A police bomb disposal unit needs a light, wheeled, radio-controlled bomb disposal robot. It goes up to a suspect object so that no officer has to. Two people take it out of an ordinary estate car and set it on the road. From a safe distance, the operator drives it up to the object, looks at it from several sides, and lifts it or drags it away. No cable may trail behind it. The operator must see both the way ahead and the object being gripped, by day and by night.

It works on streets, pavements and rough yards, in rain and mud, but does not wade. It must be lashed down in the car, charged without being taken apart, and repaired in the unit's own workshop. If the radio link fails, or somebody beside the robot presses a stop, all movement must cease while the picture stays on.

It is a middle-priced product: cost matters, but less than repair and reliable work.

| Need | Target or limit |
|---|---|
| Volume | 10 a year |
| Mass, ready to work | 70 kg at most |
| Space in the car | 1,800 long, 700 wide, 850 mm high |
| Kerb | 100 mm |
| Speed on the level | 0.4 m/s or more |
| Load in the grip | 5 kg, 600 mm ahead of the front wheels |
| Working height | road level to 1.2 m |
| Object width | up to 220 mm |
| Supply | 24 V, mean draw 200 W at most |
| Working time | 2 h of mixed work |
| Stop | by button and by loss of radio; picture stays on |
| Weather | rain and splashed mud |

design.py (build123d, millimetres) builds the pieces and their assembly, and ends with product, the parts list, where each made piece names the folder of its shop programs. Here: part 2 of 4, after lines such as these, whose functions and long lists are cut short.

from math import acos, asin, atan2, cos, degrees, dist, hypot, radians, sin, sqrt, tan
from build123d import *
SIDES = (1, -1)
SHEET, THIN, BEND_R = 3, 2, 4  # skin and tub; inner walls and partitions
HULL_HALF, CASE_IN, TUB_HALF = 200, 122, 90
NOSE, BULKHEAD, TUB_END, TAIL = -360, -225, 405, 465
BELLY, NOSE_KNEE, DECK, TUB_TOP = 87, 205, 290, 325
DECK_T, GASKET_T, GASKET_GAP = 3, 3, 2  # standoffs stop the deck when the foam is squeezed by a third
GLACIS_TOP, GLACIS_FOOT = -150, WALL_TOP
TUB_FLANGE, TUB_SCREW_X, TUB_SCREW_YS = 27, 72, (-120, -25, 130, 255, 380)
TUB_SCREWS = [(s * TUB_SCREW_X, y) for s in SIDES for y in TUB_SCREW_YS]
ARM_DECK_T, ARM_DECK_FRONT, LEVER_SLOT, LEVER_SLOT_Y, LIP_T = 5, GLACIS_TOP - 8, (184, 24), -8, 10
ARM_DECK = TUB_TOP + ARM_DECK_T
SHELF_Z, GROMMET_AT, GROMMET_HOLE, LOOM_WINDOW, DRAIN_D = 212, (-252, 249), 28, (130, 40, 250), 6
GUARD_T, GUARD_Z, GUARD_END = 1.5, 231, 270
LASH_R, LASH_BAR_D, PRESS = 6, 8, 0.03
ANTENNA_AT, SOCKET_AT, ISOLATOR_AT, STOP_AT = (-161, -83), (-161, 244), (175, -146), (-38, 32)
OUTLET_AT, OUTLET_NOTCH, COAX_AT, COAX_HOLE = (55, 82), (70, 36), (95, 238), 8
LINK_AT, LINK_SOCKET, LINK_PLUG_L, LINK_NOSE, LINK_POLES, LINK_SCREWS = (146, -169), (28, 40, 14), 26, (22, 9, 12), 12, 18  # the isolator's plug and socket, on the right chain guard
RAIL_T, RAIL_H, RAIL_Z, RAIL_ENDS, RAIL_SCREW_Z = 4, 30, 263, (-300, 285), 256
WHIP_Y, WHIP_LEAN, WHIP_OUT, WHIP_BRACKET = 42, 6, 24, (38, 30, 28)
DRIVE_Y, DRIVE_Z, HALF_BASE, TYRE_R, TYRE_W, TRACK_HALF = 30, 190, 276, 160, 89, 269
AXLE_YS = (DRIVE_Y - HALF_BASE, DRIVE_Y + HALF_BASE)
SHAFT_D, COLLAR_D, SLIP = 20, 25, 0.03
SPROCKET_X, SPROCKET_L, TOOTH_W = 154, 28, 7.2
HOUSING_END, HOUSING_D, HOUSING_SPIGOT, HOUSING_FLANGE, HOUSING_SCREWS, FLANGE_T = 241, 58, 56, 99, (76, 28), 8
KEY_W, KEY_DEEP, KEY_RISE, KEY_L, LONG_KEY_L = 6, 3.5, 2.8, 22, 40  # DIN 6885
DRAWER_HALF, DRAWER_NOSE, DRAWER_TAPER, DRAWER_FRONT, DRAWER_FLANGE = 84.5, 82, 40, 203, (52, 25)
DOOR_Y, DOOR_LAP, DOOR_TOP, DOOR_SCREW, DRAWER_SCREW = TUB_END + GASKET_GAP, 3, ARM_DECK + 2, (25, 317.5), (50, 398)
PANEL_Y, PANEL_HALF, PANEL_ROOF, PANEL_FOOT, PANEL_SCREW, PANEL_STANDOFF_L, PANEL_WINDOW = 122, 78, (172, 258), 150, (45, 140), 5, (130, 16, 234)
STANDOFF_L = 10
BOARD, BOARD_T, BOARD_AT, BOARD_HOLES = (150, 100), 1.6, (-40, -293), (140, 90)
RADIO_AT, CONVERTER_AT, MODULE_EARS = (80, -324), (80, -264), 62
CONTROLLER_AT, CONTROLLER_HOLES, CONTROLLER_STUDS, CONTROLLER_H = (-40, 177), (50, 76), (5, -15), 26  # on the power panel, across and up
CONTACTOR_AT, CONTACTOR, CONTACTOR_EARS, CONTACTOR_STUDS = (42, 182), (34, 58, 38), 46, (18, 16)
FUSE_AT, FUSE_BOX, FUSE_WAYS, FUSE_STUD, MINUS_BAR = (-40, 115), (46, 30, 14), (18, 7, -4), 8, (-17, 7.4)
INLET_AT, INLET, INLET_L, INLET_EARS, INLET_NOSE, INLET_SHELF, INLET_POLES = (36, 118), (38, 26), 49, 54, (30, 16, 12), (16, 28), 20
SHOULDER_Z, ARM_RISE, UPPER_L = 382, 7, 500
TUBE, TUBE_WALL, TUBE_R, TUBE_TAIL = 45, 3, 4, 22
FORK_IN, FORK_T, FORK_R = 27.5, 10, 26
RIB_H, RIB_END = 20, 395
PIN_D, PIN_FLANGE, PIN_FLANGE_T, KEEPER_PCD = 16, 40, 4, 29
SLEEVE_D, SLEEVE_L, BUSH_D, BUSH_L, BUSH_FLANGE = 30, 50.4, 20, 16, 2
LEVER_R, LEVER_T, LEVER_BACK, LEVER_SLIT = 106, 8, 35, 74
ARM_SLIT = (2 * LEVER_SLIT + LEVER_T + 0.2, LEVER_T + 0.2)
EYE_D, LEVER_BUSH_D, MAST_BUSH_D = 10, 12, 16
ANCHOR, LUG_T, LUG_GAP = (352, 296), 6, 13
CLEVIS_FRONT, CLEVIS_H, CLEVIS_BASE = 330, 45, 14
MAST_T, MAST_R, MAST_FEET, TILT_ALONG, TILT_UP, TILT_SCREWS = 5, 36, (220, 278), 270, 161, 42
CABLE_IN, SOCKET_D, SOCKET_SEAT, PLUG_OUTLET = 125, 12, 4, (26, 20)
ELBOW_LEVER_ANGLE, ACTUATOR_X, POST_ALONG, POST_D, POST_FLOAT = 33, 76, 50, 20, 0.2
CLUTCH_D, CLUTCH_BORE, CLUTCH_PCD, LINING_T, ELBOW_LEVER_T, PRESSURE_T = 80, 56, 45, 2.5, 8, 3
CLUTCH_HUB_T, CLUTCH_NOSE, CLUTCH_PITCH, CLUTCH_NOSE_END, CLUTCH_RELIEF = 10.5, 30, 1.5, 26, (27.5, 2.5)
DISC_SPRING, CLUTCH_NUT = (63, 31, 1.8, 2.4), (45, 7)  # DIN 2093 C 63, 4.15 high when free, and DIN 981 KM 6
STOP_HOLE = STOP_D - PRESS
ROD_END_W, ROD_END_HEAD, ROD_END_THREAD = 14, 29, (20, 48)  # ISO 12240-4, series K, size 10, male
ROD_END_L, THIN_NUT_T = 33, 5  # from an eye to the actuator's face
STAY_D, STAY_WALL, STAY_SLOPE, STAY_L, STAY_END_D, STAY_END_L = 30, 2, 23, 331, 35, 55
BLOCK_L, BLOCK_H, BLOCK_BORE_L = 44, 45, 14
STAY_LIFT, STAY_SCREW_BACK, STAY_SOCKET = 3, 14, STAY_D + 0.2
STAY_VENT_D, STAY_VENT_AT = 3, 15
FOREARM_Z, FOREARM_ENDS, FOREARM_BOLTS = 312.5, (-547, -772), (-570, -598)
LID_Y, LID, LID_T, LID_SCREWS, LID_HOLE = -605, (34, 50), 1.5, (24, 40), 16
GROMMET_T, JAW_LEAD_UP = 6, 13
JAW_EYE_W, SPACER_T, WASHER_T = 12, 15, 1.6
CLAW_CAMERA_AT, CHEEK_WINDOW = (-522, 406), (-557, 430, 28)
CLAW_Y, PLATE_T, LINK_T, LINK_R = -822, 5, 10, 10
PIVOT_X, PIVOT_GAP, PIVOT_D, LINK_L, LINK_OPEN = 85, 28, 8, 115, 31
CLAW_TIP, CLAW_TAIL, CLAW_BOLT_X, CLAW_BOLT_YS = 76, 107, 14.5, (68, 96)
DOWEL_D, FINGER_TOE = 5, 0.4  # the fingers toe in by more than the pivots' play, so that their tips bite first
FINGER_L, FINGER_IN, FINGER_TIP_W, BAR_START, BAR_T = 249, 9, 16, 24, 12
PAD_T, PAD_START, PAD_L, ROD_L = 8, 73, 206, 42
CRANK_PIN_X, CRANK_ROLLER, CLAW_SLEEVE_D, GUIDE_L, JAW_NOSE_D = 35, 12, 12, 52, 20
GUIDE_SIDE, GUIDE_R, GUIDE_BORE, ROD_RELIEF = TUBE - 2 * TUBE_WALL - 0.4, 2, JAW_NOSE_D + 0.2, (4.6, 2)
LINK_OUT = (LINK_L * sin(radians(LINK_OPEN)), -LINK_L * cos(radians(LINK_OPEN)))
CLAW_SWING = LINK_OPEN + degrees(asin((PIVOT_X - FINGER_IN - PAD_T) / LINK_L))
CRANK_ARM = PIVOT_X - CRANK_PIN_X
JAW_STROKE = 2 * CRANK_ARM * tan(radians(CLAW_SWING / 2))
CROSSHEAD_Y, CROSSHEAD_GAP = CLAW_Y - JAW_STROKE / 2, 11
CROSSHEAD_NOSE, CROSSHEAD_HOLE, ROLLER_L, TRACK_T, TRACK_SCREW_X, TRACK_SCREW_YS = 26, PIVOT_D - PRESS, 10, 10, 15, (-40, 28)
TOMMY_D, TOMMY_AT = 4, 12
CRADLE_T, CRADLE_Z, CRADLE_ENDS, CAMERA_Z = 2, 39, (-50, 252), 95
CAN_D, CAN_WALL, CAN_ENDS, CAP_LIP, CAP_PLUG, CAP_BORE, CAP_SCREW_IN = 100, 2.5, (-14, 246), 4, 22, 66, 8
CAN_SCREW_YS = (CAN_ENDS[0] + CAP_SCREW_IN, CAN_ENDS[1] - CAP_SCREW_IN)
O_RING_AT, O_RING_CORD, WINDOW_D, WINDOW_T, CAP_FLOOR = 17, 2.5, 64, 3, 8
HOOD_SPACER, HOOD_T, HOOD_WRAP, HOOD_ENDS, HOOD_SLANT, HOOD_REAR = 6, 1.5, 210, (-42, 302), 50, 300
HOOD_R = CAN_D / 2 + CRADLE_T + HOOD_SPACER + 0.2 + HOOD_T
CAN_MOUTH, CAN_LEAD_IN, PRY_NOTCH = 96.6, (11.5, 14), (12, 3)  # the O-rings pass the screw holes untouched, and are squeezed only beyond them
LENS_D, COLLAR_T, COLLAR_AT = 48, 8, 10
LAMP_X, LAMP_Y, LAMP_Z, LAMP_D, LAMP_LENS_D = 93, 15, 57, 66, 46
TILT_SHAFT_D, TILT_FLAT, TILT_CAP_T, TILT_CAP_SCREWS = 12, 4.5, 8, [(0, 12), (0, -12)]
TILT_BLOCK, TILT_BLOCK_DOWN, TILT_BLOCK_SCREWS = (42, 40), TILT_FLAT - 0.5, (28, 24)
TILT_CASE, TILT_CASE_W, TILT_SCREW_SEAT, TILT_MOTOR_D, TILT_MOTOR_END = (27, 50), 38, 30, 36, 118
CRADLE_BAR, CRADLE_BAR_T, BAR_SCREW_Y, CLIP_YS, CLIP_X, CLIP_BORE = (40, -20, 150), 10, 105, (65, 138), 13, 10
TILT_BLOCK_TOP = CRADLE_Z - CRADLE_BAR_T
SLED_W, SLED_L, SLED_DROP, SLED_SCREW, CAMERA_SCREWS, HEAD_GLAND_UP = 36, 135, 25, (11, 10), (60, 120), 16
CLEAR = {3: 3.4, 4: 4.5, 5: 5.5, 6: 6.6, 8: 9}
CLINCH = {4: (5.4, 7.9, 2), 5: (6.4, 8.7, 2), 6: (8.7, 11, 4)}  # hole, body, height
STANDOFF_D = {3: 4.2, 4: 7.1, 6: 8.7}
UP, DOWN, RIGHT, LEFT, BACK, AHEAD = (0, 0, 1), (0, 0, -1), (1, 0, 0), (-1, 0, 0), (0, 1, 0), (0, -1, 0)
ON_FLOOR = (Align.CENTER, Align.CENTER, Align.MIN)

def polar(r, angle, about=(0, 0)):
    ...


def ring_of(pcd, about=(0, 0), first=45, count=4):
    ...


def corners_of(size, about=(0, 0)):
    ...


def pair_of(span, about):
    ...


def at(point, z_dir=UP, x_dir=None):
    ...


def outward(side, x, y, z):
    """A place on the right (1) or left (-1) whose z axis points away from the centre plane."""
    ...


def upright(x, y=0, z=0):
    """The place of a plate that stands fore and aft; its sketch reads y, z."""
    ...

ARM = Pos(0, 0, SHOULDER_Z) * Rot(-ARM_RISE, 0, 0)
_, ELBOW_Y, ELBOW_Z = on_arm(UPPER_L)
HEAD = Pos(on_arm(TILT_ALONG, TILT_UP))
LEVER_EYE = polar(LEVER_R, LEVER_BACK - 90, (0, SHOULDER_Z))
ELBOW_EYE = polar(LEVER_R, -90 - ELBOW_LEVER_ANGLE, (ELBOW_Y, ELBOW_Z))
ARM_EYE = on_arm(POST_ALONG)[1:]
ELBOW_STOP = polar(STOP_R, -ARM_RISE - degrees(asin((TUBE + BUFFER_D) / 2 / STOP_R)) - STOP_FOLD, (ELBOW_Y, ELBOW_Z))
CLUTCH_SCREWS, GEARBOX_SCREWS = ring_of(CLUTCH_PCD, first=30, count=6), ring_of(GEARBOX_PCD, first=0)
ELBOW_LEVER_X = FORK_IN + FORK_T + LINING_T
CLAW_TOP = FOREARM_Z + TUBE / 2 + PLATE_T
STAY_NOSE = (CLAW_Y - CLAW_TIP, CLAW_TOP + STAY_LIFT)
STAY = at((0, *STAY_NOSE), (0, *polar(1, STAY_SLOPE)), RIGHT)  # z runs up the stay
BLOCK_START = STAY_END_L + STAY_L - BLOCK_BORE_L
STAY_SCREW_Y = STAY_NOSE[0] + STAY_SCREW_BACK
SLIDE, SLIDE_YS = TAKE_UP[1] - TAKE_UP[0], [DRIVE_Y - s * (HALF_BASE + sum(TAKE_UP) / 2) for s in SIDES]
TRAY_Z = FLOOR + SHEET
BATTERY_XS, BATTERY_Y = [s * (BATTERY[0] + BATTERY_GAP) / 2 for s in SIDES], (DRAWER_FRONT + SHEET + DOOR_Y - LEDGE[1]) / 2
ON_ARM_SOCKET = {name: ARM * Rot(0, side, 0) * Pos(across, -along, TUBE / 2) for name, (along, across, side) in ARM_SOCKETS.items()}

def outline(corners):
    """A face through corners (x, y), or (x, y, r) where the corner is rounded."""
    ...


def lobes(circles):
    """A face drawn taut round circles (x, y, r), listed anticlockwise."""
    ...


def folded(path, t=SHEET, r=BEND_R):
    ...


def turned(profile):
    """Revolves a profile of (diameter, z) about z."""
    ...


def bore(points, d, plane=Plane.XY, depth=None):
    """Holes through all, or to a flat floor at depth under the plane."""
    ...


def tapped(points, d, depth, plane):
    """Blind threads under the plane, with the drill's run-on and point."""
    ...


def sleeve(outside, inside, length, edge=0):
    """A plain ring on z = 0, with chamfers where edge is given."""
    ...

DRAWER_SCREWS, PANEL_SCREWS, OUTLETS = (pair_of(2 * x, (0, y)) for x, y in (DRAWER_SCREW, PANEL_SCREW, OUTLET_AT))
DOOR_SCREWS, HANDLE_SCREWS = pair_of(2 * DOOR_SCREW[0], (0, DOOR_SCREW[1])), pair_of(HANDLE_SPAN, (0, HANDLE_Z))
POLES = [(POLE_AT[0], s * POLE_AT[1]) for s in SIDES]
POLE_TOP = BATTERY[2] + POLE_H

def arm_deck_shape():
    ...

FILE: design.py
def make_arm_deck():
    """Carries the shoulder above and its actuator below; the actuator's thrust stays within this plate and its two ribs."""
    with BuildPart() as part:
        with BuildSketch():
            add(arm_deck_shape())
            with Locations((0, LEVER_SLOT_Y)):
                RectangleRounded(*LEVER_SLOT, 4, rotation=90, mode=Mode.SUBTRACT)
        extrude(amount=ARM_DECK_T)
        bore(TUB_SCREWS, 7)
        bore(OUTLETS, 20.3)
    return part.part


def make_arm_deck_gasket():
    """Closed-cell foam on the tub's flanges and the glacis' edge, at its free thickness"""
    inner, (notch, wide), y = TUB_HALF - TUB_FLANGE, OUTLET_NOTCH, OUTLET_AT[1]
    half = [(TUB_HALF, ARM_DECK_FRONT + 2, 2), (TUB_HALF, TUB_END - 1), (inner, TUB_END - 1), (inner, y + wide / 2), (notch, y + wide / 2, 4), (notch, y - wide / 2, 4), (inner, y - wide / 2),
            (inner, GLACIS_TOP + 6, 4)]
    with BuildPart() as part:
        extrude(outline(half + [(-p[0], *p[1:]) for p in half[::-1]]), GASKET_T)
        bore(TUB_SCREWS, STANDOFF_D[6] + 0.5)
    return part.part


def make_slot_lip():
    """One of two strips of closed-cell sponge that are glued beside the lever's slot and meet over it; the lever parts them only where it passes"""
    with BuildPart() as part:
        with BuildSketch():
            RectangleRounded(LEVER_SLOT[1], LEVER_SLOT[0] + 24, 1)
        extrude(amount=LIP_T)
    return part.part


def pivot_holes(about=(0, 0)):
    bore([about], PIN_D)
    bore(pair_of(KEEPER_PCD, about), 5)


def make_shoulder_bracket():
    with BuildPart() as part:
        foot = ARM_DECK - SHOULDER_Z
        with BuildSketch():
            add(lobes([(0, 0, FORK_R), (-36, foot - 10, 10), (50, foot - 10, 10)]))
            add(outline([(20, foot), (RIB_END, foot), (RIB_END, foot + 6), (RIB_END - 24, foot + RIB_H, 20), (100, foot + RIB_H, 60), (20, 0)]))  # rib back to the anchor
            with Locations((0, foot)):
                Rectangle(200, 40, align=(Align.CENTER, Align.MAX), mode=Mode.SUBTRACT)
        extrude(amount=FORK_T)
        pivot_holes()
    return part.part


def make_anchor_clevis():
    """Welded under the deck's ribs, it takes the shoulder actuator's rear eye"""
    rear, under, tip = DOOR_Y, TUB_TOP - CLEVIS_BASE, TUB_TOP - CLEVIS_H
    half = [(FORK_IN + FORK_T, TUB_TOP), (FORK_IN + FORK_T, under), (LUG_GAP / 2 + LUG_T, under), (LUG_GAP / 2 + LUG_T, tip), (LUG_GAP / 2, tip), (LUG_GAP / 2, under)]
    with BuildPart() as part:
        extrude(Plane.XZ.offset(-rear) * outline(half + [(-x, z) for x, z in half[::-1]]), rear - CLEVIS_FRONT)
        bore([ANCHOR], EYE_D, Plane.YZ)
        tapped(DOOR_SCREWS, 5, 11, Plane((0, rear, 0), x_dir=LEFT, z_dir=BACK))
    return part.part


def box_tube(start, end):
    with BuildSketch(Plane.XZ.offset(-start)) as section:
        RectangleRounded(TUBE, TUBE, TUBE_R)
        RectangleRounded(TUBE - 2 * TUBE_WALL, TUBE - 2 * TUBE_WALL, TUBE_R - TUBE_WALL, mode=Mode.SUBTRACT)
    extrude(section.sketch, start - end)


SLEEVES_ALONG = (0, UPPER_L, POST_ALONG)


def make_upper_arm():
    with BuildPart() as part:
        box_tube(TUBE_TAIL, -UPPER_L - TUBE_TAIL)
        bore([(-along, 0) for along in SLEEVES_ALONG], SLEEVE_D, Plane.YZ)
        bore([(0, -CABLE_IN)], GROMMET_HOLE, Plane.XY.offset(TUBE / 2), 2 * TUBE_WALL)
        for place in ON_ARM_SOCKET.values():
            bore([(0, 0)], SOCKET_D, Plane(ARM.inverse() * place), 2 * TUBE_WALL)
        with BuildSketch():
            SlotOverall(*ARM_SLIT, rotation=90)
        extrude(amount=TUBE, both=True, mode=Mode.SUBTRACT)
    return part.part


def make_arm_lever():
    """Welded into the slit of the upper arm; it reaches down through the deck"""
    eye, proud = polar(LEVER_R, LEVER_BACK + ARM_RISE - 90), TUBE / 2 + 1
    with BuildPart() as part:
        extrude(lobes([(3 - LEVER_SLIT, proud, 3), (3 - LEVER_SLIT, -proud, 3), (*eye, 14), (TUBE_TAIL - 3, proud, 3)]), LEVER_T)
        bore([(0, 0), (-POST_ALONG, 0)], SLEEVE_D)
        bore([eye], LEVER_BUSH_D)
    return part.part


def make_pivot_sleeve():
    return sleeve(SLEEVE_D - 0.2, BUSH_D, SLEEVE_L, 0.5)


def make_pivot_pin():
    """Its flange is screwed to the fork, so that it turns only in the bushes"""
    d, length = PIN_D - SLIP, 2 * (FORK_IN + FORK_T)
    with BuildPart() as part:
        turned([(0, -length), (d - 2, -length), (d, 1 - length), (d, 0), (PIN_FLANGE - 1, 0), (PIN_FLANGE - 1, PIN_FLANGE_T - 0.5), (PIN_FLANGE - 2, PIN_FLANGE_T), (0, PIN_FLANGE_T)])
        bore(pair_of(KEEPER_PCD, (0, 0)), CLEAR[5])
    return part.part


def eye_post(start, *shank):
    """Stands a rod end of the elbow actuator off the face at x = start"""
    length, d = ACTUATOR_X - ROD_END_W / 2 - start, EYE_D - SLIP
    end = length + ROD_END_W + POST_FLOAT
    turned([*shank, (24, 0), (24, length - 12), (15, length - 3), (15, length), (d, length), (d, end - 0.5), (d - 1, end), (0, end)])
    tapped([(0, 0)], 5, 10, Plane.XY.offset(end))


def make_arm_post():
    """Its shank passes right through the upper arm"""
    foot, start = POST_D - SLIP, -SLEEVE_L - POST_FLOAT
    with BuildPart() as part:
        eye_post(SLEEVE_L / 2, (0, start), (foot - 2, start), (foot, start + 1), (foot, 0))
        tapped([(0, 0)], 8, 17, Plane((0, 0, start), z_dir=DOWN))
        bore([(0, TOMMY_AT)], TOMMY_D, Plane.YZ)
    return part.part


def make_elbow_post():
    """Screwed to the elbow lever from behind"""
    with BuildPart() as part:
        eye_post(ELBOW_LEVER_X + ELBOW_LEVER_T, (0, 0))
        tapped([(0, 0)], 8, 14, Plane((0, 0, 0), z_dir=DOWN))
    return part.part


SHOULDER_SPAN, ELBOW_SPAN = dist(ANCHOR, LEVER_EYE), dist(ELBOW_EYE, ARM_EYE)
SHOULDER_ACTUATOR = at((0, *ANCHOR), (0, LEVER_EYE[0] - ANCHOR[0], LEVER_EYE[1] - ANCHOR[1]), RIGHT)
ELBOW_ACTUATOR = at((ACTUATOR_X, *ELBOW_EYE), (0, ARM_EYE[0] - ELBOW_EYE[0], ARM_EYE[1] - ELBOW_EYE[1]), RIGHT)


SHOULDER_SOCKET = at((-20, 0, 40), LEFT)


def make_shoulder_actuator():
    """Rear eye, gear case with its socket, outer tube and parallel motor"""
    with BuildPart() as part:
        extrude(Plane.YZ * outline([(-12, 30), (-12, -12, 11), (12, -12, 11), (12, 30)]), LUG_GAP / 2 - 0.2, both=True)
        extrude(Pos(0, 0, 27) * lobes([(0, 0, 20), (38, 0, 20)]), 26)
        with Locations((0, 0, 53)):
            Cylinder(16, 172, align=ON_FLOOR)
        with Locations((38, 0, 53)):
            Cylinder(19.5, 90, align=ON_FLOOR)
        with Locations(SHOULDER_SOCKET):
            Cylinder(SOCKET_D / 2, 24)
        bore([(0, 0)], 20.1, Plane.XY.offset(225), 190)
        bore([(0, 0)], EYE_D, Plane.YZ)
    return part.part


def make_shoulder_rod():
    with BuildPart() as part:
        extrude(Plane.YZ * outline([(-11, -49), (11, -49), (11, 11, 10), (-11, 11, 10)]), LUG_GAP / 2 + LUG_T, both=True)
        Box(LEVER_T + 1, 30, 86, mode=Mode.SUBTRACT)
        with Locations((0, 0, -237)):
            Cylinder(10, 188, align=ON_FLOOR)
        bore([(0, 0)], EYE_D, Plane.YZ)
    return part.part


ROD_END_SEAT = ROD_END_THREAD[1] + 2


def make_elbow_actuator():
    with BuildPart() as part:
        turned([(0, ROD_END_SEAT), (10, ROD_END_SEAT), (10, ROD_END_L), (20, ROD_END_L), (20, 38), (36, 38, 2), (36, 145, 1), (30, 145), (30, 325, 2), (20.1, 325), (20.1, 150), (0, 150)])
    return part.part


def make_elbow_rod():
    with BuildPart() as part:
        turned([(0, -216), (20, -216), (20, -ROD_END_L), (10, -ROD_END_L), (10, -ROD_END_SEAT), (0, -ROD_END_SEAT)])
    return part.part


def make_rod_end():
    with BuildPart() as part:
        turned([(0, 0), (10, 0), (10, ROD_END_THREAD[1] - 1), (8, ROD_END_THREAD[1]), (0, ROD_END_THREAD[1])])
        with Locations(Rot(0, 90, 0)):
            Cylinder(ROD_END_HEAD / 2, ROD_END_W - 3.5)
            Cylinder(6.5, ROD_END_W)
        bore([(0, 0)], EYE_D, Plane.YZ)
    return part.part


# ---- Forearm: a truss of two cheeks, the square tube and the stay
def from_elbow(point):
    return point[0] - ELBOW_Y, point[1] - ELBOW_Z


def make_elbow_cheek():
    """The pair is welded to the elbow block and reamed in line; its lower ends spring over the packers. The right one carries the clutch."""
    block = [from_elbow(polar(BLOCK_H / 2 - 3, STAY_SLOPE + 90, polar(BLOCK_START + along, STAY_SLOPE, STAY_NOSE))) for along in (BLOCK_L - 3, 3)]
    bolts = [from_elbow((y, FOREARM_Z)) for y in FOREARM_BOLTS]
    with BuildPart() as part:
        extrude(lobes([(0, 0, CLUTCH_D / 2), (*block[0], 3), (*block[1], 3), (*bolts[1], 16), (*bolts[0], 20)]), FORK_T)
        pivot_holes()
        bore(CLUTCH_SCREWS, 5)
        bore(bolts, CLEAR[8])
        bore([from_elbow(ELBOW_STOP)], STOP_HOLE)
        bore([from_elbow(CLAW_CAMERA_AT)], 8)
        bore([from_elbow(CHEEK_WINDOW)], CHEEK_WINDOW[2])
    return part.part


def make_elbow_lever():
    """The actuator turns the forearm through this lever, which is gripped between two linings. It slips when the wheels push the lowered claw against something"""
    eye, head = from_elbow(ELBOW_EYE), countersunk_head(8)
    with BuildPart() as part:
        extrude(lobes([(0, 0, CLUTCH_D / 2), (*eye, 18)]), ELBOW_LEVER_T)
        bore([(0, 0)], CLUTCH_BORE)
        bore([eye], CLEAR[8])
        with Locations(eye):
            Cone(head / 2, 0, head / 2, align=ON_FLOOR, mode=Mode.SUBTRACT)
    return part.part


def make_clutch_hub():
    """Screwed to the right cheek; the lever turns on it, and its threaded nose takes the nut that sets the spring"""
    d, (core, relief) = CLUTCH_BORE - 0.3, CLUTCH_RELIEF
    with BuildPart() as part:
        turned([(BUSH_D, 0), (d, 0), (d, CLUTCH_HUB_T - 0.5), (d - 1, CLUTCH_HUB_T), (core, CLUTCH_HUB_T), (core, CLUTCH_HUB_T + relief), (CLUTCH_NOSE, CLUTCH_HUB_T + relief),
                (CLUTCH_NOSE, CLUTCH_NOSE_END - 1), (CLUTCH_NOSE - 2, CLUTCH_NOSE_END), (BUSH_D, CLUTCH_NOSE_END)])
        bore(CLUTCH_SCREWS, CLEAR[5])
    return part.part


def make_pressure_plate():
    """It slides on the heads of the hub's screws, which keep it from turning"""
    with BuildPart() as part:
        add(sleeve(CLUTCH_D, CLUTCH_NOSE + 0.4, PRESSURE_T))
        bore(CLUTCH_SCREWS, CLEAR[8])
    return part.part


def make_disc_spring():
    """As fitted, three quarters flat, where its force hardly changes as the linings wear"""
    outside, inside, t, high = DISC_SPRING
    with BuildPart() as part:
        turned([(outside - 1, 0), (outside, 0), (outside, t), (inside + 1, high), (inside, high), (inside, high - t)])
    return part.part


def make_clutch_nut():
    outside, high = CLUTCH_NUT
    with BuildPart() as part:
        add(sleeve(outside, CLUTCH_NOSE, high))
        with PolarLocations(outside / 2, 4):
            Box(4, 5, high, align=ON_FLOOR, mode=Mode.SUBTRACT)
    return part.part


def make_cheek_packer():
    with BuildPart() as part:
        with BuildSketch():
            RectangleRounded(FOREARM_BOLTS[0] - FOREARM_BOLTS[1] + 26, 32, 6)
        extrude(amount=FORK_IN - TUBE / 2)
        bore(pair_of(FOREARM_BOLTS[0] - FOREARM_BOLTS[1], (0, 0)), CLEAR[8])
    return part.part


def make_elbow_block():
    """The stay is welded into its socket, and the cheeks to its sides."""
    with BuildPart() as part:
        Box(2 * FORK_IN, BLOCK_H, BLOCK_L, align=ON_FLOOR)
        bore([(0, 0)], STAY_SOCKET, Plane.XY.offset(BLOCK_BORE_L), BLOCK_BORE_L)
    return part.part


def make_stay():
    """Both ends are welded shut; a hole underneath, at the low end, vents and drains it"""
    with BuildPart() as part:
        add(sleeve(STAY_D, STAY_D - 2 * STAY_WALL, STAY_L))
        bore([(0, 0)], STAY_VENT_D, Plane((0, STAY_D / 2, STAY_VENT_AT), z_dir=BACK), 2 * STAY_WALL)
    return part.part


STAY_FOOT = Plane(STAY.inverse() * at((0, STAY_SCREW_Y, CLAW_TOP), DOWN))


def make_stay_end():
    """Welded into the stay; its slanted foot is screwed to the claw's top plate."""
    spigot = STAY_D - 2 * STAY_WALL - 0.4
    with BuildPart() as part:
        turned([(0, 0), (STAY_END_D - 5, 0), (STAY_END_D - 1, 2), (STAY_END_D - 1, STAY_END_L), (spigot, STAY_END_L), (spigot, STAY_END_L + 11), (spigot - 2, STAY_END_L + 12), (0, STAY_END_L + 12)])
        split(bisect_by=STAY_FOOT, keep=Keep.BOTTOM)
        tapped([(0, 0)], 8, 13, STAY_FOOT)
    return part.part


CLAW_BOLTS = [(s * CLAW_BOLT_X, y) for s in SIDES for y in CLAW_BOLT_YS]
CLAW_DOWELS = pair_of(2 * CLAW_BOLT_X, (0, sum(CLAW_BOLT_YS) / 2))  # reamed through both plates and the forearm together, with the pivots in


def make_forearm():
    with BuildPart() as part:
        box_tube(*(y - CLAW_Y for y in FOREARM_ENDS))
        bore([(y - CLAW_Y, 0) for y in FOREARM_BOLTS], CLEAR[8], Plane.YZ)
        bore(CLAW_BOLTS, CLEAR[5])
        bore(CLAW_DOWELS, DOWEL_D)
        bore([(0, LID_Y - CLAW_Y)], LID_HOLE, Plane.XY.offset(TUBE / 2), TUBE_WALL)
        bore(corners_of(LID_SCREWS, (0, LID_Y - CLAW_Y)), 4, Plane.XY.offset(TUBE / 2), TUBE_WALL)
    return part.part


def make_forearm_lid():
    """Covers the jaw actuator's terminals."""
    with BuildPart() as part:
        with BuildSketch():
            RectangleRounded(*LID, 3)
        extrude(amount=LID_T)
        bore(corners_of(LID_SCREWS), CLEAR[4])
    return part.part


def make_forearm_grommet():
    """Glued into the forearm's rear mouth, it keeps the rain out and holds the jaw actuator's cable"""
    side = TUBE - 2 * TUBE_WALL + 0.4
    with BuildPart() as part:
        with BuildSketch():
            RectangleRounded(side, side, 1)
        extrude(amount=GROMMET_T)
        bore([(0, JAW_LEAD_UP)], 5)
    return part.part


def make_actuator_guide():
    """Fills the forearm's mouth, bears the claw's bolts and guides the jaw actuator"""
    with BuildPart() as part:
        with BuildSketch():
            RectangleRounded(GUIDE_SIDE, GUIDE_SIDE, GUIDE_R)
        extrude(amount=GUIDE_L)
        bore([(0, 0)], GUIDE_BORE)
        bore([(x, GUIDE_L / 2 + y - sum(CLAW_BOLT_YS) / 2) for x, y in CLAW_BOLTS + CLAW_DOWELS], CLEAR[5], Plane.XZ)
    return part.part


def make_actuator_fork():
    """Centres the jaw actuator's eye, and keeps the cheek bolts from crushing the forearm"""
    span = FOREARM_BOLTS[0] - FOREARM_BOLTS[1]
    with BuildPart() as part:
        with BuildSketch():
            with Locations((0, span / 2 + 1)):
                RectangleRounded(GUIDE_SIDE, span + 22, GUIDE_R)
            SlotCenterToCenter(20, JAW_EYE_W + 0.3, rotation=90, mode=Mode.SUBTRACT)
        extrude(amount=SPACER_T / 2, both=True)
        bore([(0, 0), (span, 0)], CLEAR[8], Plane.YZ)
    return part.part


def make_jaw_actuator():
    """In line, inside the forearm"""
    with BuildPart() as part:
        turned([(0, 12), (32, 12, 2), (32, 110, 2), (JAW_NOSE_D, 110), (JAW_NOSE_D, 171), (12.1, 171), (12.1, 80), (0, 80)])
        extrude(Plane.YZ * outline([(-9, 13), (-9, -9, 8), (9, -9, 8), (9, 13)]), JAW_EYE_W / 2, both=True)
        bore([(0, 0)], 8.2, Plane.YZ)
    return part.part


def make_jaw_rod():
    with BuildPart() as part:
        turned([(0, -104), (12, -104), (12, 8, 2), (0, 8)])
        with Locations(*[(0, s * (CROSSHEAD_GAP / 2 + 5), 0) for s in SIDES]):
            Box(20, 10, 24, mode=Mode.SUBTRACT)
        bore([(0, 0)], PIVOT_D, Plane.XZ)
    return part.part


# ---- Claw
BASE_PIVOTS = [(s * x, 0) for s in SIDES for x in (PIVOT_X, PIVOT_X + PIVOT_GAP)]
FINGER_PIVOTS = [(x + LINK_OUT[0] * (1 if x > 0 else -1), LINK_OUT[1]) for x, _ in BASE_PIVOTS]
CRANK_PINS, GUIDE_PINS = pair_of(2 * CRANK_PIN_X, (0, 0)), [(0, 0), (0, -CROSSHEAD_NOSE)]
TRACK_SCREWS = [(s * TRACK_SCREW_X, y) for s in SIDES for y in TRACK_SCREW_YS]
CRANK_WAY = 180 + CLAW_SWING / 2
CRANK_REACH = CRANK_ARM / cos(radians(CLAW_SWING / 2))


def claw_plate(holes, d):
    edge = PIVOT_X + PIVOT_GAP + 14
    half = [(15, -CLAW_TIP, 12), (edge, -13, 6), (edge, 15, 6), (27, 76, 6), (TUBE / 2, CLAW_TAIL, 4)]
    with BuildPart() as part:
        extrude(outline(half + [(-x, y, r) for x, y, r in half[::-1]]), PLATE_T)
        bore(BASE_PIVOTS, PIVOT_D)
        bore(CLAW_BOLTS, CLEAR[5])
        bore(CLAW_DOWELS, DOWEL_D)
        bore(holes, d)
    return part.part


def make_claw_plate():
    return claw_plate([(0, STAY_SCREW_Y - CLAW_Y)], CLEAR[8])


def make_lower_claw_plate():
    return claw_plate(TRACK_SCREWS, CLEAR[5])


def make_crosshead_track():
    """Two rollers under the crosshead run in its slot, so that both fingers move alike and the actuator's rod is not bent"""
    half = [(12, 2 - CLAW_TIP, 6), (22, -60, 10), (22, FOREARM_ENDS[1] - CLAW_Y - 1, 4)]
    with BuildPart() as part:
        with BuildSketch():
            add(outline(half + [(-x, y, r) for x, y, r in half[::-1]]))
            with Locations((0, -CROSSHEAD_NOSE / 2)):
                SlotCenterToCenter(JAW_STROKE + CROSSHEAD_NOSE + 2, CRANK_ROLLER + 0.3, rotation=90, mode=Mode.SUBTRACT)
        extrude(amount=TRACK_T)
        bore(TRACK_SCREWS, 5)
    return part.part


def make_claw_crank():
    with BuildPart() as part:
        with BuildSketch():
            add(lobes([(0, 0, LINK_R), (*polar(CRANK_REACH, CRANK_WAY), 15), (*LINK_OUT, LINK_R)]))
            with Locations(polar((CRANK_ARM + CRANK_REACH) / 2, CRANK_WAY)):
                SlotCenterToCenter(CRANK_REACH - CRANK_ARM + 2, CRANK_ROLLER + 0.3, rotation=CRANK_WAY, mode=Mode.SUBTRACT)
        extrude(amount=LINK_T / 2, both=True)
        bore([(0, 0), LINK_OUT], CLAW_SLEEVE_D)
    return part.part


def make_claw_link():
    with BuildPart() as part:
        extrude(lobes([(0, 0, LINK_R), (*LINK_OUT, LINK_R)]), LINK_T / 2, both=True)
        bore([(0, 0), LINK_OUT], CLAW_SLEEVE_D)
    return part.part


def make_claw_sleeve():
    """Pressed into a link up to its shoulder; it spans the gap between the plates"""
    end, seat, tight = TUBE / 2 - 0.2, LINK_T / 2, CLAW_SLEEVE_D + 0.04
    with BuildPart() as part:
        turned([(PIVOT_D, -end), (15, -end), (15, -seat), (tight, -seat), (tight, seat), (CLAW_SLEEVE_D - 0.3, seat + 1), (CLAW_SLEEVE_D - 0.3, end), (PIVOT_D, end)])
    return part.part


def make_crosshead_plate():
    with BuildPart() as part:
        extrude(lobes([(*p, 10) for p in (*CRANK_PINS, GUIDE_PINS[1])]), PLATE_T)
        bore(CRANK_PINS + GUIDE_PINS, CROSSHEAD_HOLE)
    return part.part


def make_finger_plate():
    with BuildPart() as part:
        extrude(outline([(-FINGER_IN, 10, 8), (-FINGER_IN, -FINGER_L, 1), (FINGER_TIP_W - FINGER_IN, -FINGER_L, 3), (PIVOT_GAP + 13, 10, 10)]), PLATE_T / 2, both=True)
        bore([(0, 0), polar(PIVOT_GAP, FINGER_TOE)], PIVOT_D)
    return part.part


def make_finger_bar():
    with BuildPart() as part:
        Box(BAR_T, FINGER_L - BAR_START, TUBE, align=(Align.CENTER, Align.MIN, Align.CENTER))
        tapped([(0, 0)], 6, 14, Plane.XZ)
    return part.part


def make_rod_tip():
    core, relief = ROD_RELIEF
    with BuildPart() as part:
        turned([(0, -12), (4.5, -12), (6, -11.25), (6, -relief), (core, -relief), (core, 0), (BAR_T, 0), (BAR_T, ROD_L - 2), (BAR_T - 4, ROD_L), (0, ROD_L)])
        bore([(0, TOMMY_AT)], TOMMY_D, Plane.YZ)  # for the bar that tightens it
    return part.part


def make_finger_pad():
    with BuildPart() as part:
        with BuildSketch():
            RectangleRounded(PAD_L, TUBE, 5)
        extrude(amount=PAD_T / 2, both=True)
    return part.part


# ---- Camera head
def make_mast_plate():
    """The pair is welded to the upper arm and reamed in line."""
    with BuildPart() as part:
        tilt = (-TILT_ALONG, TILT_UP)
        extrude(lobes([(*tilt, MAST_R), (-MAST_FEET[1], 0, 15), (-MAST_FEET[0], 0, 15)]), MAST_T)
        bore([tilt], MAST_BUSH_D)
        bore(corners_of((TILT_SCREWS, TILT_SCREWS), tilt), 5)
    return part.part


def make_tilt_gearmotor():
    """The head's weight asks 3.7 N m of it at the worst, so that its worm bears a jolt of 5 g"""
    (half, down), screws = TILT_CASE, corners_of((TILT_SCREWS, TILT_SCREWS))
    with BuildPart() as part:
        extrude(outline([(-half, half, 6), (-half, -down, 3), (half, -down, 3), (half, half, 6)]), -TILT_CASE_W)
        with Locations(at((0, -down, -TILT_CASE_W / 2), AHEAD)):
            Cylinder(TILT_MOTOR_D / 2, TILT_MOTOR_END - down, align=ON_FLOOR)
        bore([(0, 0)], TILT_SHAFT_D + 0.1, depth=24)
        bore(screws, CLEAR[5])
        bore(screws, 9.5, Plane.XY.offset(-TILT_SCREW_SEAT), TILT_CASE_W - TILT_SCREW_SEAT)
    return part.part


def make_tilt_shaft():
    d, end = TILT_SHAFT_D - SLIP, TUBE + 2 * MAST_T + 3
    with BuildPart() as part:
        turned([(0, -23.9), (d, -23.9), (d, end - 0.5), (d - 1, end), (0, end)])
        with Locations((0, -TILT_FLAT, TUBE / 2 + MAST_T)):
            Box(d, d, TUBE - 1, align=(Align.CENTER, Align.MAX, Align.CENTER), mode=Mode.SUBTRACT)
    return part.part


def make_tilt_block():
    """Its bore is open below, where the cap presses on the shaft's flat; the cradle and its bar are screwed on top"""
    with BuildPart() as part:
        with Locations((0, 0, -TILT_BLOCK_DOWN)):
            Box(*TILT_BLOCK, TILT_BLOCK_TOP + TILT_BLOCK_DOWN, align=ON_FLOOR)
        bore([(0, 0)], TILT_SHAFT_D, Plane.YZ)
        tapped(TILT_CAP_SCREWS, 6, 13, Plane((0, 0, -TILT_BLOCK_DOWN), x_dir=RIGHT, z_dir=DOWN))
        tapped(corners_of(TILT_BLOCK_SCREWS), 5, 12, Plane.XY.offset(TILT_BLOCK_TOP))
    return part.part


def make_tilt_cap():
    """Stands 0.5 off the block, so that its two screws draw it on to the whole flat; that holds 70 N m without play"""
    with BuildPart() as part:
        with BuildSketch():
            RectangleRounded(*TILT_BLOCK, 3)
        extrude(amount=TILT_CAP_T)
        bore(TILT_CAP_SCREWS, CLEAR[6])
    return part.part


CRADLE_HALF = CAN_D / 2 + CRADLE_T
BAR_SCREWS, CLIP_SCREWS = pair_of(TILT_BLOCK_SCREWS[0], (0, BAR_SCREW_Y)), [(CLIP_X, y) for y in CLIP_YS]


def make_cradle_bar():
    """Carries the head, whose weight lies behind the tilt axis"""
    width, front, rear = CRADLE_BAR
    with BuildPart() as part:
        with BuildSketch():
            with Locations((0, (front + rear) / 2)):
                RectangleRounded(width, rear - front, 3)
        extrude(amount=CRADLE_BAR_T)
        bore(corners_of(TILT_BLOCK_SCREWS), CLEAR[5])
        bore(BAR_SCREWS + CLIP_SCREWS, 5)
    return part.part

def make_cradle():
    top = CAMERA_Z + 10
    with BuildPart() as part:
        path = [(-CRADLE_HALF, top), (-CRADLE_HALF, CRADLE_Z), (CRADLE_HALF, CRADLE_Z), (CRADLE_HALF, top)]
        extrude(Plane.XZ.offset(-CRADLE_ENDS[1]) * folded(path, CRADLE_T, CRADLE_T), CRADLE_ENDS[1] - CRADLE_ENDS[0])
        nose = outline([(CRADLE_ENDS[0], CRADLE_Z + 14), (CAN_ENDS[0] - CAP_LIP, CRADLE_Z + 34), (CAN_ENDS[0] - CAP_LIP, top), (CRADLE_ENDS[0], top)])
        extrude(Plane.YZ * nose, CAN_D, both=True, mode=Mode.SUBTRACT)
        bore(corners_of(TILT_BLOCK_SCREWS) + BAR_SCREWS, CLEAR[5])
        bore([(y, CAMERA_Z) for y in CAN_SCREW_YS], CLEAR[5], Plane.YZ)
        bore([(LAMP_Y, LAMP_Z)], CLEAR[6], Plane.YZ)
    return part.part


def make_camera_tube():
    length = CAN_ENDS[1] - CAN_ENDS[0]
    with BuildPart() as part:
        inside, (mouth, lead), (wide, deep) = CAN_D - 2 * CAN_WALL, CAN_LEAD_IN, PRY_NOTCH
        turned([(CAN_MOUTH, 0), (CAN_D, 0), (CAN_D, length), (CAN_MOUTH, length), (CAN_MOUTH, length - mouth), (inside, length - lead), (inside, lead), (CAN_MOUTH, mouth)])
        with BuildSketch(Plane.XZ):
            with Locations((0, -deep), (0, length + deep)):
                RectangleRounded(wide, 4 * deep, 3)  # a screwdriver lifts the cap here
        extrude(amount=CAN_D, both=True, mode=Mode.SUBTRACT)
        bore([(0, CAP_SCREW_IN), (0, length - CAP_SCREW_IN)], CLEAR[5], Plane.YZ)
    return part.part


PLUG_D, PLUG_STEP = CAN_D - 2 * CAN_WALL - 0.3, (CAN_MOUTH - 0.3, CAN_LEAD_IN[0] - 0.3)
GROOVE_D, GROOVE_W = CAN_D - 2 * CAN_WALL - 4, 3.3


def camera_cap(inside):
    """A plug with an O-ring groove and two blind cross threads; inside is the profile of its hollow, from the mouth."""
    turned([(CAN_D - 3, -CAP_LIP), (CAN_D - 1, 1 - CAP_LIP), (CAN_D - 1, 0), (PLUG_STEP[0], 0), PLUG_STEP, (PLUG_D, PLUG_STEP[1] + 1),
            (PLUG_D, O_RING_AT - GROOVE_W / 2), (GROOVE_D, O_RING_AT - GROOVE_W / 2), (GROOVE_D, O_RING_AT + GROOVE_W / 2),
            (PLUG_D, O_RING_AT + GROOVE_W / 2), (PLUG_D, CAP_PLUG - 1), (PLUG_D - 2, CAP_PLUG), (CAP_BORE, CAP_PLUG), *inside])
    for s in SIDES:
        tapped([(0, 0)], 5, 10, Plane((s * PLUG_STEP[0] / 2, 0, CAP_SCREW_IN), z_dir=(s, 0, 0)))


def make_front_cap():
    with BuildPart() as part:
        camera_cap([(CAP_BORE, WINDOW_T), (WINDOW_D + 1, WINDOW_T), (WINDOW_D + 1, 0), (56, 0), (56, -CAP_LIP)])
    return part.part


def make_rear_cap():
    with BuildPart() as part:
        camera_cap([(CAP_BORE, CAP_FLOOR), (0, CAP_FLOOR), (0, -CAP_LIP)])
        bore([(0, HEAD_GLAND_UP)], 16)
        tapped(pair_of(2 * SLED_SCREW[0], (0, -SLED_SCREW[1])), 4, 7, Plane.XY.offset(CAP_FLOOR))
    return part.part


def make_window():
    with BuildPart() as part:
        Cylinder(WINDOW_D / 2, WINDOW_T, align=ON_FLOOR)
    return part.part


def make_lens_collar():
    """Glued into the front cap, it grips the lens, so that the camera is held at both ends"""
    return sleeve(CAP_BORE + 0.4, LENS_D - 0.6, COLLAR_T)


def make_camera_sled():
    """Holds the camera's body to the rear cap"""
    with BuildPart() as part:
        extrude(Plane.YZ * folded([(-SLED_L, -SLED_DROP - CRADLE_T), (0, -SLED_DROP - CRADLE_T), (0, 0)], CRADLE_T, CRADLE_T), SLED_W / 2, both=True)
        bore(pair_of(2 * SLED_SCREW[0], (0, -SLED_SCREW[1])), CLEAR[4], Plane.XZ)
        bore([(0, -y) for y in CAMERA_SCREWS], CLEAR[4])
    return part.part


def make_hood():
    """A rolled sun shield; both ends lean forward, so that the front is a visor."""
    middle = HOOD_R - HOOD_T / 2
    ends = [Plane((0, y, 0), z_dir=(0, cos(radians(HOOD_SLANT)), sin(radians(HOOD_SLANT)))) for y in HOOD_ENDS]
    with BuildPart() as part:
        arc = Edge.make_three_point_arc(*((x, -400, z) for x, z in (polar(middle, 90 + f * HOOD_WRAP / 2) for f in (-1, 0, 1))))
        skin = Face.extrude(arc, (0, 800, 0)).split(ends[0], Keep.TOP).split(ends[1], Keep.BOTTOM).split(Plane.XZ.offset(-HOOD_REAR))
        thicken(skin, HOOD_T / 2, both=True)
        bore([(y, 0) for y in CAN_SCREW_YS], CLEAR[5], Plane.YZ)
    return part.part


def make_camera():
    with BuildPart() as part:
        with Locations((0, -35, 0)):
            Box(2 * SLED_DROP, 130, 2 * SLED_DROP, align=(Align.CENTER, Align.MAX, Align.CENTER))
        fillet(part.edges().filter_by(Axis.Y), 5)
        with Locations(at((0, -165, 0), AHEAD)):
            Cylinder(LENS_D / 2, 80, align=ON_FLOOR)
        chamfer(part.edges().sort_by(Axis.Y)[0], 1.5)
        bore([(0, y) for y in CAMERA_SCREWS], 4, Plane((0, 0, -SLED_DROP), x_dir=RIGHT, z_dir=DOWN), 8)
    return part.part


def make_lamp():
    """The beam runs along z; the boss for the swivel screw points to -x."""
    with BuildPart() as part:
        turned([(0, -62), (16, -62), (18, -46), (LAMP_D - 8, -34, 6), (LAMP_D - 6, 22), (LAMP_D, 24), (LAMP_D, 42, 2), (LAMP_LENS_D, 42), (LAMP_LENS_D, 33), (0, 33)])
        with Locations(at((0, 0, 0), LEFT)):
            Cylinder(9, LAMP_X - CRADLE_HALF, align=ON_FLOOR)
        bore([(0, 0)], 6, Plane((CRADLE_HALF - LAMP_X, 0, 0), z_dir=LEFT), 13)
    return part.part


def make_lamp_lens():
    with BuildPart() as part:
        turned([(0, 33), (LAMP_LENS_D, 33), (LAMP_LENS_D, 37), (20, 39.5, 40), (0, 39.5)])
    return part.part


def make_claw_camera():
    """A ball camera on a stalk that screws into the left cheek; it looks down at the claw."""
    with BuildPart() as part:
        turned([(0, -9), (8, -9), (8, 0), (14, 0), (14, 4), (10, 4), (10, 22), (0, 22)])
        with Locations((0, 0, 36)):
            Sphere(17)
        with Locations(at((0, 0, 36), (-0.15, -1, 0), UP)):
            Cylinder(9, 19, align=ON_FLOOR)
    return part.part


# ---- Electrical units
def make_control_board():
    with BuildPart() as part:
        with BuildSketch():
            Rectangle(*BOARD)
        extrude(amount=BOARD_T)
        bore(corners_of(BOARD_HOLES), 3.2)
    return part.part


def eared_unit(size, ears, studs=()):
    """A case on a foot with two ears, and its terminals on top"""
    with BuildPart() as part:
        Box(ears + 10, size[1], 2, align=ON_FLOOR)
        Box(*size, align=ON_FLOOR)
        bore(pair_of(ears, (0, 0)), CLEAR[4])
        for x, y in studs:
            with Locations((x, y, size[2])):
                Cylinder(3, 8, align=ON_FLOOR)
    return part.part


def make_radio():
    return eared_unit((50, 50, 32), MODULE_EARS, [(-14, 14), (14, 14)])


def make_converter():
    return eared_unit((50, 48, 22), MODULE_EARS, [(-14, -14), (14, -14)])


def make_contactor():
    return eared_unit(CONTACTOR, CONTACTOR_EARS, pair_of(CONTACTOR_STUDS[0], (0, CONTACTOR_STUDS[1])))


BAR_STUDS = [(MINUS_BAR[0], MINUS_BAR[1] * (k - 1.5)) for k in range(4)]


def make_fuse_box():
    """Three blade fuses, each between two studs, and four studs on the minus bar"""
    with BuildPart() as part:
        add(eared_unit(FUSE_BOX, MODULE_EARS, [(x, s * FUSE_STUD) for x in FUSE_WAYS for s in SIDES] + BAR_STUDS))
        with Locations(*[(x, 0, FUSE_BOX[2]) for x in FUSE_WAYS]):
            Box(4, 9, 8, align=ON_FLOOR)
    return part.part


def make_battery_inlet():
    """Its studs stand on a shelf above its mouth"""
    (wide, high, deep), (shelf, rise) = INLET_NOSE, INLET_SHELF
    with BuildPart() as part:
        add(eared_unit((*INLET, INLET_L), INLET_EARS))
        with Locations((0, (INLET[1] + shelf) / 2)):
            Box(INLET[0], shelf, rise, align=ON_FLOOR)
            with Locations(*[(*p, rise) for p in pair_of(INLET_POLES, (0, 0))]):
                Cylinder(3, 8, align=ON_FLOOR)
        with Locations((0, 0, INLET_L - deep - 1)):
            Box(wide + 0.6, high + 0.6, deep + 1, align=ON_FLOOR, mode=Mode.SUBTRACT)
    return part.part


def make_battery_plug():
    """On the drawer's front wall; its tapered nose finds the inlet as the drawer is pushed home"""
    reach = DRAWER_FRONT - (PANEL_Y + PANEL_STANDOFF_L + INLET_L) - 0.5
    with BuildPart() as part:
        add(eared_unit((*INLET, reach), INLET_EARS))
        with Locations((0, 0, reach)):
            Box(*INLET_NOSE, align=ON_FLOOR)
        chamfer(part.edges().group_by(Axis.Z)[-1], 3)
    return part.part


def make_drive_controller():
    """Two bridges between finned sinks, with a terminal strip for the motors and two studs for the supply"""
    with BuildPart() as part:
        Box(70, 88, 2, align=ON_FLOOR)
        Box(40, 84, 14, align=ON_FLOOR)
        with Locations(*[(s * 27.5, 7 * k, 0) for s in SIDES for k in range(-4, 5)]):
            Box(15, 2.5, CONTROLLER_H, align=ON_FLOOR)
        with Locations((0, 32, 0)):
            Box(24, 14, CONTROLLER_H, align=ON_FLOOR)
        with Locations(*[(0, y) for y in CONTROLLER_STUDS]):
            Cylinder(6, CONTROLLER_H, align=ON_FLOOR)
            Cylinder(3, CONTROLLER_H + 8, align=ON_FLOOR)
        bore(corners_of(CONTROLLER_HOLES), CLEAR[4])
    return part.part


def make_isolator_socket():
    """Its mouth faces the rear, in the bay between two flanges, where a hand reaches it with the deck raised"""
    (_, length, high), (wide, thick, deep) = LINK_SOCKET, LINK_NOSE
    with BuildPart() as part:
        Box(*LINK_SOCKET, align=ON_FLOOR)
        with Locations((0, length / 2, high / 2)):
            Box(wide, deep, thick, align=(Align.CENTER, Align.MAX, Align.CENTER), mode=Mode.SUBTRACT)
        bore(pair_of(LINK_SCREWS, (0, 0)), CLEAR[4])
    return part.part


def make_isolator_plug():
    (across, length, high), (wide, thick, deep) = LINK_SOCKET, LINK_NOSE
    with BuildPart() as part:
        with Locations((0, length / 2, high / 2)):
            Box(across, LINK_PLUG_L, high - 1, align=(Align.CENTER, Align.MIN, Align.CENTER))
            Box(wide, deep, thick, align=(Align.CENTER, Align.MAX, Align.CENTER))
    return part.part


def make_coax_plug():
    with BuildPart() as part:
        turned([(12, 0), (15, 0), (15, 12), (8, 14), (6, 22), (0, 22), (0, 5), (12, 5)])
    return part.part


def make_antenna():
    with BuildPart() as part:
        turned([(0, -14), (12, -14), (12, 0), (34, 0), (34, 18, 4), (18, 30), (16, 55), (13, 58), (11, 230, 4), (0, 230)])
    return part.part


def make_whip():
    with BuildPart() as part:
        turned([(0, -14), (12, -14), (12, 0), (20, 0), (20, 14), (14, 16), (14, 90), (5, 100), (4, 410, 1), (0, 410)])
    return part.part


def make_stop_button():
    with BuildPart() as part:
        turned([(0, -42), (20, -42), (20, -14), (22, -14), (22, 0), (28, 0), (28, 6), (20, 7), (20, 14), (34, 15), (34, 24, 6), (0, 25)])
    return part.part


def make_isolator():
    with BuildPart() as part:
        turned([(0, -38), (34, -38, 2), (34, 0), (22, 0), (22, 14), (0, 14)])
        with Locations((0, 0, 14)):
            Box(4, 18, 16, align=ON_FLOOR)  # key
        with Locations(*[(s * 9, 0, -46) for s in SIDES]):
            Cylinder(3, 8, align=ON_FLOOR)
    return part.part


CHARGE_TAIL = at((0, 0, -18), DOWN)


def make_charging_socket():
    with BuildPart() as part:
        turned([(0, -30), (SOCKET_D, -30), (SOCKET_D, -18), (16, -18), (16, 0), (22, 0), (22, 12, 2), (0, 12)])
    return part.part


def gland(thread_d, thread_l, way, flats):
    with BuildPart() as part:
        turned([(0, -thread_l), (thread_d, -thread_l), (thread_d, 0), (thread_d - 0.8, 0), (thread_d - 0.8, 5.5), (flats + 2.2, 5.5), (flats + 2.2, 19), (thread_d - 0.8, 25), (0, 25)])
        extrude(hexagon(flats), 3.5)
        bore([(0, 0)], way)
    return part.part


def make_camera_gland():
    return gland(16, 8, 9, 19)


def make_deck_socket():
    """Fitted from below, so that it stays with the hull's harness when the arm deck is lifted"""
    with BuildPart() as part:
        turned([(0, -20), (20, -20), (20, -3), (26, -3), (26, 0), (20, 0), (20, 22), (0, 22)])
    return part.part


def make_deck_plug():
    with BuildPart() as part:
        turned([(20, 0), (26, 0), (26, 18), (22, 19), (22, 40), (24, 41), (24, 48), (17, 55), (0, 55), (0, 10), (20, 10)])
    return part.part


def make_arm_socket():
    with BuildPart() as part:
        turned([(0, -8), (SOCKET_D, -8), (SOCKET_D, SOCKET_SEAT + 8), (0, SOCKET_SEAT + 8)])
        extrude(hexagon(15), SOCKET_SEAT - 1)
    return part.part


def make_angled_plug():
    reach, high = PLUG_OUTLET
    with BuildPart() as part:
        turned([(SOCKET_D, 0), (15, 0), (15, 12), (14, 12), (14, high + 7, 3), (0, high + 7), (0, 8), (SOCKET_D, 8)])
        with Locations(at((0, 0, high), RIGHT)):
            Cylinder(5, reach, align=ON_FLOOR)
    return part.part


def make_cable_clip():
    """Its ring hangs under the face that it is screwed to, beside the screw."""
    outside = CLIP_BORE + 3
    with BuildPart() as part:
        with Locations(Pos(-CLIP_X, 0, outside / 2) * Rot(90, 0, 0)):
            Cylinder(outside / 2, 12)
            with Locations((0, -outside / 2)):
                Box(CLIP_X + 6, 2, 12, align=(Align.MIN, Align.MIN, Align.CENTER))
            Cylinder(CLIP_BORE / 2, 12, mode=Mode.SUBTRACT)
        bore([(0, 0)], 5.3)
    return part.part


def make_window_grommet(window, wall):
    wide, high, _ = window
    with BuildPart() as part:
        for rim, z, t in ((3, -1.5, 1.5), (0, 0, wall), (0.5, wall, 1.5)):
            with BuildSketch(Plane.XY.offset(z)):
                RectangleRounded(wide + 2 * rim, high + 2 * rim, 0.3 * high + rim)
                RectangleRounded(wide - 4, high - 4, 0.3 * high - 2, mode=Mode.SUBTRACT)
            extrude(amount=t)
    return part.part


def make_cable_bushing(wall):
    with BuildPart() as part:
        turned([(23, -2), (33, -2, 1), (33, 0), (GROMMET_HOLE, 0), (GROMMET_HOLE, wall + 0.2), (GROMMET_HOLE + 0.8, wall + 0.2), (GROMMET_HOLE - 2, wall + 4), (23, wall + 4)])
    return part.part


def make_grommet():
    with BuildPart() as part:
        turned([(3, -2), (COAX_HOLE - 1, -2), (COAX_HOLE + 1, 0), (COAX_HOLE, 0), (COAX_HOLE, SHEET), (12, SHEET), (12, SHEET + 1.5, 0.7), (3, SHEET + 1.5)])
    return part.part


# ---- Standard parts
def hexagon(flats):
    return outline(ring_of(flats * 2 / sqrt(3), first=0, count=6))


def shank(d, length):
    return [(0, -length), (d - min(1.2, 0.24 * d), -length), (d, min(0.6, 0.12 * d) - length), (d, 0)]


def make_cap_screw(d, length):
    head, key = {3: (5.5, 2.5), 4: (7, 3), 5: (8.5, 4), 6: (10, 5), 8: (13, 6)}[d]
    with BuildPart() as part:
        turned([*shank(d, length), (head, 0), (head, 0.9 * d), (0.9 * head, d), (0, d)])
        extrude(Pos(0, 0, d) * hexagon(key), -0.55 * d, mode=Mode.SUBTRACT)
    return part.part


def make_button_screw(d, length):
    head, key = {4: (7.6, 2.5), 5: (9.5, 3), 6: (10.5, 4), 8: (14, 5)}[d]
    with BuildPart() as part:
        turned([*shank(d, length), (head, 0), (head, 0.08 * d), (0.85 * head, 0.3 * d), (1.25 * key, 0.55 * d), (0, 0.55 * d)])
        extrude(Pos(0, 0, 0.55 * d) * hexagon(key), -0.33 * d, mode=Mode.SUBTRACT)
    return part.part


def countersunk_head(d):
    return 2.24 * d


def make_countersunk_screw(d, length):
    head = countersunk_head(d)
    with BuildPart() as part:
        turned([*shank(d, length)[:3], (d, (d - head) / 2), (head, 0), (0, 0)])
        extrude(hexagon(0.625 * d), -0.44 * d, mode=Mode.SUBTRACT)
    return part.part


def make_set_screw(d, length):
    with BuildPart() as part:
        turned([*shank(d, length), (0, 0)])
        extrude(hexagon(d / 2), -0.52 * d, mode=Mode.SUBTRACT)
    return part.part


def make_shoulder_screw(d, length):
    """ISO 7379"""
    thread, tail, head, high, key = {8: (6, 11, 13, 5.5, 4), 10: (8, 13, 16, 7, 5)}[d]
    with BuildPart() as part:
        turned([*shank(thread, length + tail)[:3], (thread, -length), (d - 0.04, -length), (d - 0.04, 0), (head, 0), (head, high - 0.5), (head - 1, high), (0, high)])
        extrude(Pos(0, 0, high) * hexagon(key), -3.5, mode=Mode.SUBTRACT)
    return part.part


def make_lock_nut(d):
    flats, body, high = {5: (8, 4.7, 6.2), 6: (10, 5.2, 7), 8: (13, 6.8, 9.2), 16: (24, 14.8, 19.6)}[d]
    with BuildPart() as part:
        extrude(hexagon(flats), body)
        turned([(0, body), (0.94 * flats, body), (0.8 * flats, high), (0, high)])
        bore([(0, 0)], d)
    return part.part


def make_panel_nut(d):
    with BuildPart() as part:
        extrude(hexagon({10: 16, 12: 16, 16: 20, 20: 24, 22: 28}[d]), THIN_NUT_T)
        bore([(0, 0)], d)
    return part.part


def make_clinch_nut(d):
    hole, body, high = CLINCH[d]
    with BuildPart() as part:
        turned([(d, -0.9), (hole, -0.9), (hole, 0), (body, 0), (body, high), (d, high)])
    return part.part


def make_key(length):
    with BuildPart() as part:
        with BuildSketch(Plane((0, 0, 0), x_dir=UP, z_dir=RIGHT)):
            SlotOverall(length, KEY_W)
        extrude(amount=KEY_W)
    return part.part


def make_dowel(d, length):
    with BuildPart() as part:
        Cylinder(d / 2, length, align=ON_FLOOR)
        chamfer(part.edges().filter_by(GeomType.CIRCLE), 0.5)
    return part.part


def make_flanged_bush():
    with BuildPart() as part:
        turned([(PIN_D, BUSH_FLANGE - BUSH_L), (BUSH_D - 1, BUSH_FLANGE - BUSH_L), (BUSH_D + PRESS, BUSH_FLANGE - BUSH_L + 0.5), (BUSH_D + PRESS, 0), (26, 0), (26, BUSH_FLANGE), (PIN_D, BUSH_FLANGE)])
    return part.part


def make_o_ring():
    with BuildPart() as part:
        Torus((GROOVE_D + O_RING_CORD) / 2, O_RING_CORD / 2)
    return part.part


# ---- Where the copies stand. Right is +x; wheels count right front, right rear, left front, left rear.
WHEELS = [(s, y) for s in SIDES for y in AXLE_YS]
CHAIN_XS = (SPROCKET_X + SPROCKET_L - TOOTH_W / 2, SPROCKET_X + TOOTH_W / 2)  # front, rear
CHAIN_WAYS = [(0, y - DRIVE_Y, TYRE_R - DRIVE_Z) for y in AXLE_YS]
CAN = HEAD * Pos(0, 0, CAMERA_Z)
CAP_PLACES = (CAN * at((0, CAN_ENDS[0], 0), BACK, RIGHT), CAN * at((0, CAN_ENDS[1], 0), AHEAD, RIGHT))
SLED = CAN * Pos(0, CAN_ENDS[1] - CAP_FLOOR, 0)
CLAW = Pos(0, CLAW_Y, FOREARM_Z)
TILT_DRIVE = ARM * upright(-TUBE / 2 - MAST_T, -TILT_ALONG, TILT_UP)
WHIP_FOOT = Pos(HULL_HALF + RAIL_T, WHIP_Y, RAIL_Z + 25)
MODULE_Z = SHELF_Z + STANDOFF_L
FACE, GUARD_TOP = PANEL_Y + PANEL_STANDOFF_L, GUARD_Z + GUARD_T
CHARGE_PLUG = Pos(*SOCKET_AT, DECK) * CHARGE_TAIL * Pos(0, 0, SOCKET_SEAT) * Rot(0, 0, 90)
COAX_PLUG_Z = DECK - 9
DRAWER_PLUG = at((INLET_AT[0], DRAWER_FRONT, INLET_AT[1]), AHEAD, RIGHT)
BATTERIES = [Pos(x, BATTERY_Y, TRAY_Z) * Rot(0, 0, 90 - 90 * s) for s, x in zip(SIDES, BATTERY_XS)]
POLE_PLACES = [battery * Pos(*p, POLE_TOP) for battery in BATTERIES for p in POLES]  # right rear, right front, left front (plus), left rear
PLUG_TURNS = {"camera": -90, "lamps": -90, "tilt": -90, "elbow": -150, "claw camera": -45, "jaws": -90}
ARM_PLUGS = {name: place * Pos(0, 0, SOCKET_SEAT) * Rot(0, 0, PLUG_TURNS[name]) for name, place in ON_ARM_SOCKET.items()}
SHOULDER_PLUG = SHOULDER_ACTUATOR * SHOULDER_SOCKET * Pos(0, 0, SOCKET_SEAT)
PIVOTS = [(0, SHOULDER_Z), (ELBOW_Y, ELBOW_Z)]
FORK_OUT = FORK_IN + FORK_T
CHEEK_BOLTS = [(y, FOREARM_Z) for y in FOREARM_BOLTS]
POST_END = outward(-1, SLEEVE_L / 2 + POST_FLOAT, *ARM_EYE)
PIN_PLACES = [upright(FORK_OUT, *PIVOTS[0]), at((-FORK_OUT, *PIVOTS[1]), LEFT, BACK)]


def on_axles(x):
    return [outward(s, x, y, TYRE_R) for s, y in WHEELS]


def on_drives(x):
    return [outward(s, x, DRIVE_Y, DRIVE_Z) for s in SIDES]


def on_slides(x):
    return [outward(s, x, y, TYRE_R) for s in SIDES for y in SLIDE_YS]


def on_housing_screws(x):
    return [place * Pos(*p) for place in on_slides(x) for p in corners_of(HOUSING_SCREWS)]


def on_jacks(x, off):
    """A place beside each axle, off toward the drive; its z axis points there."""
    return [at((s * x, y + way * off, TYRE_R), (0, way, 0)) for s in SIDES for y, way in zip(AXLE_YS, SIDES)]


def on_panel(x, z, out=0):
    """A place on the power panel's standoffs, facing the door."""
    return at((x, FACE + out, z), BACK, LEFT)


def on_clutch(x):
    return upright(x, ELBOW_Y, ELBOW_Z)
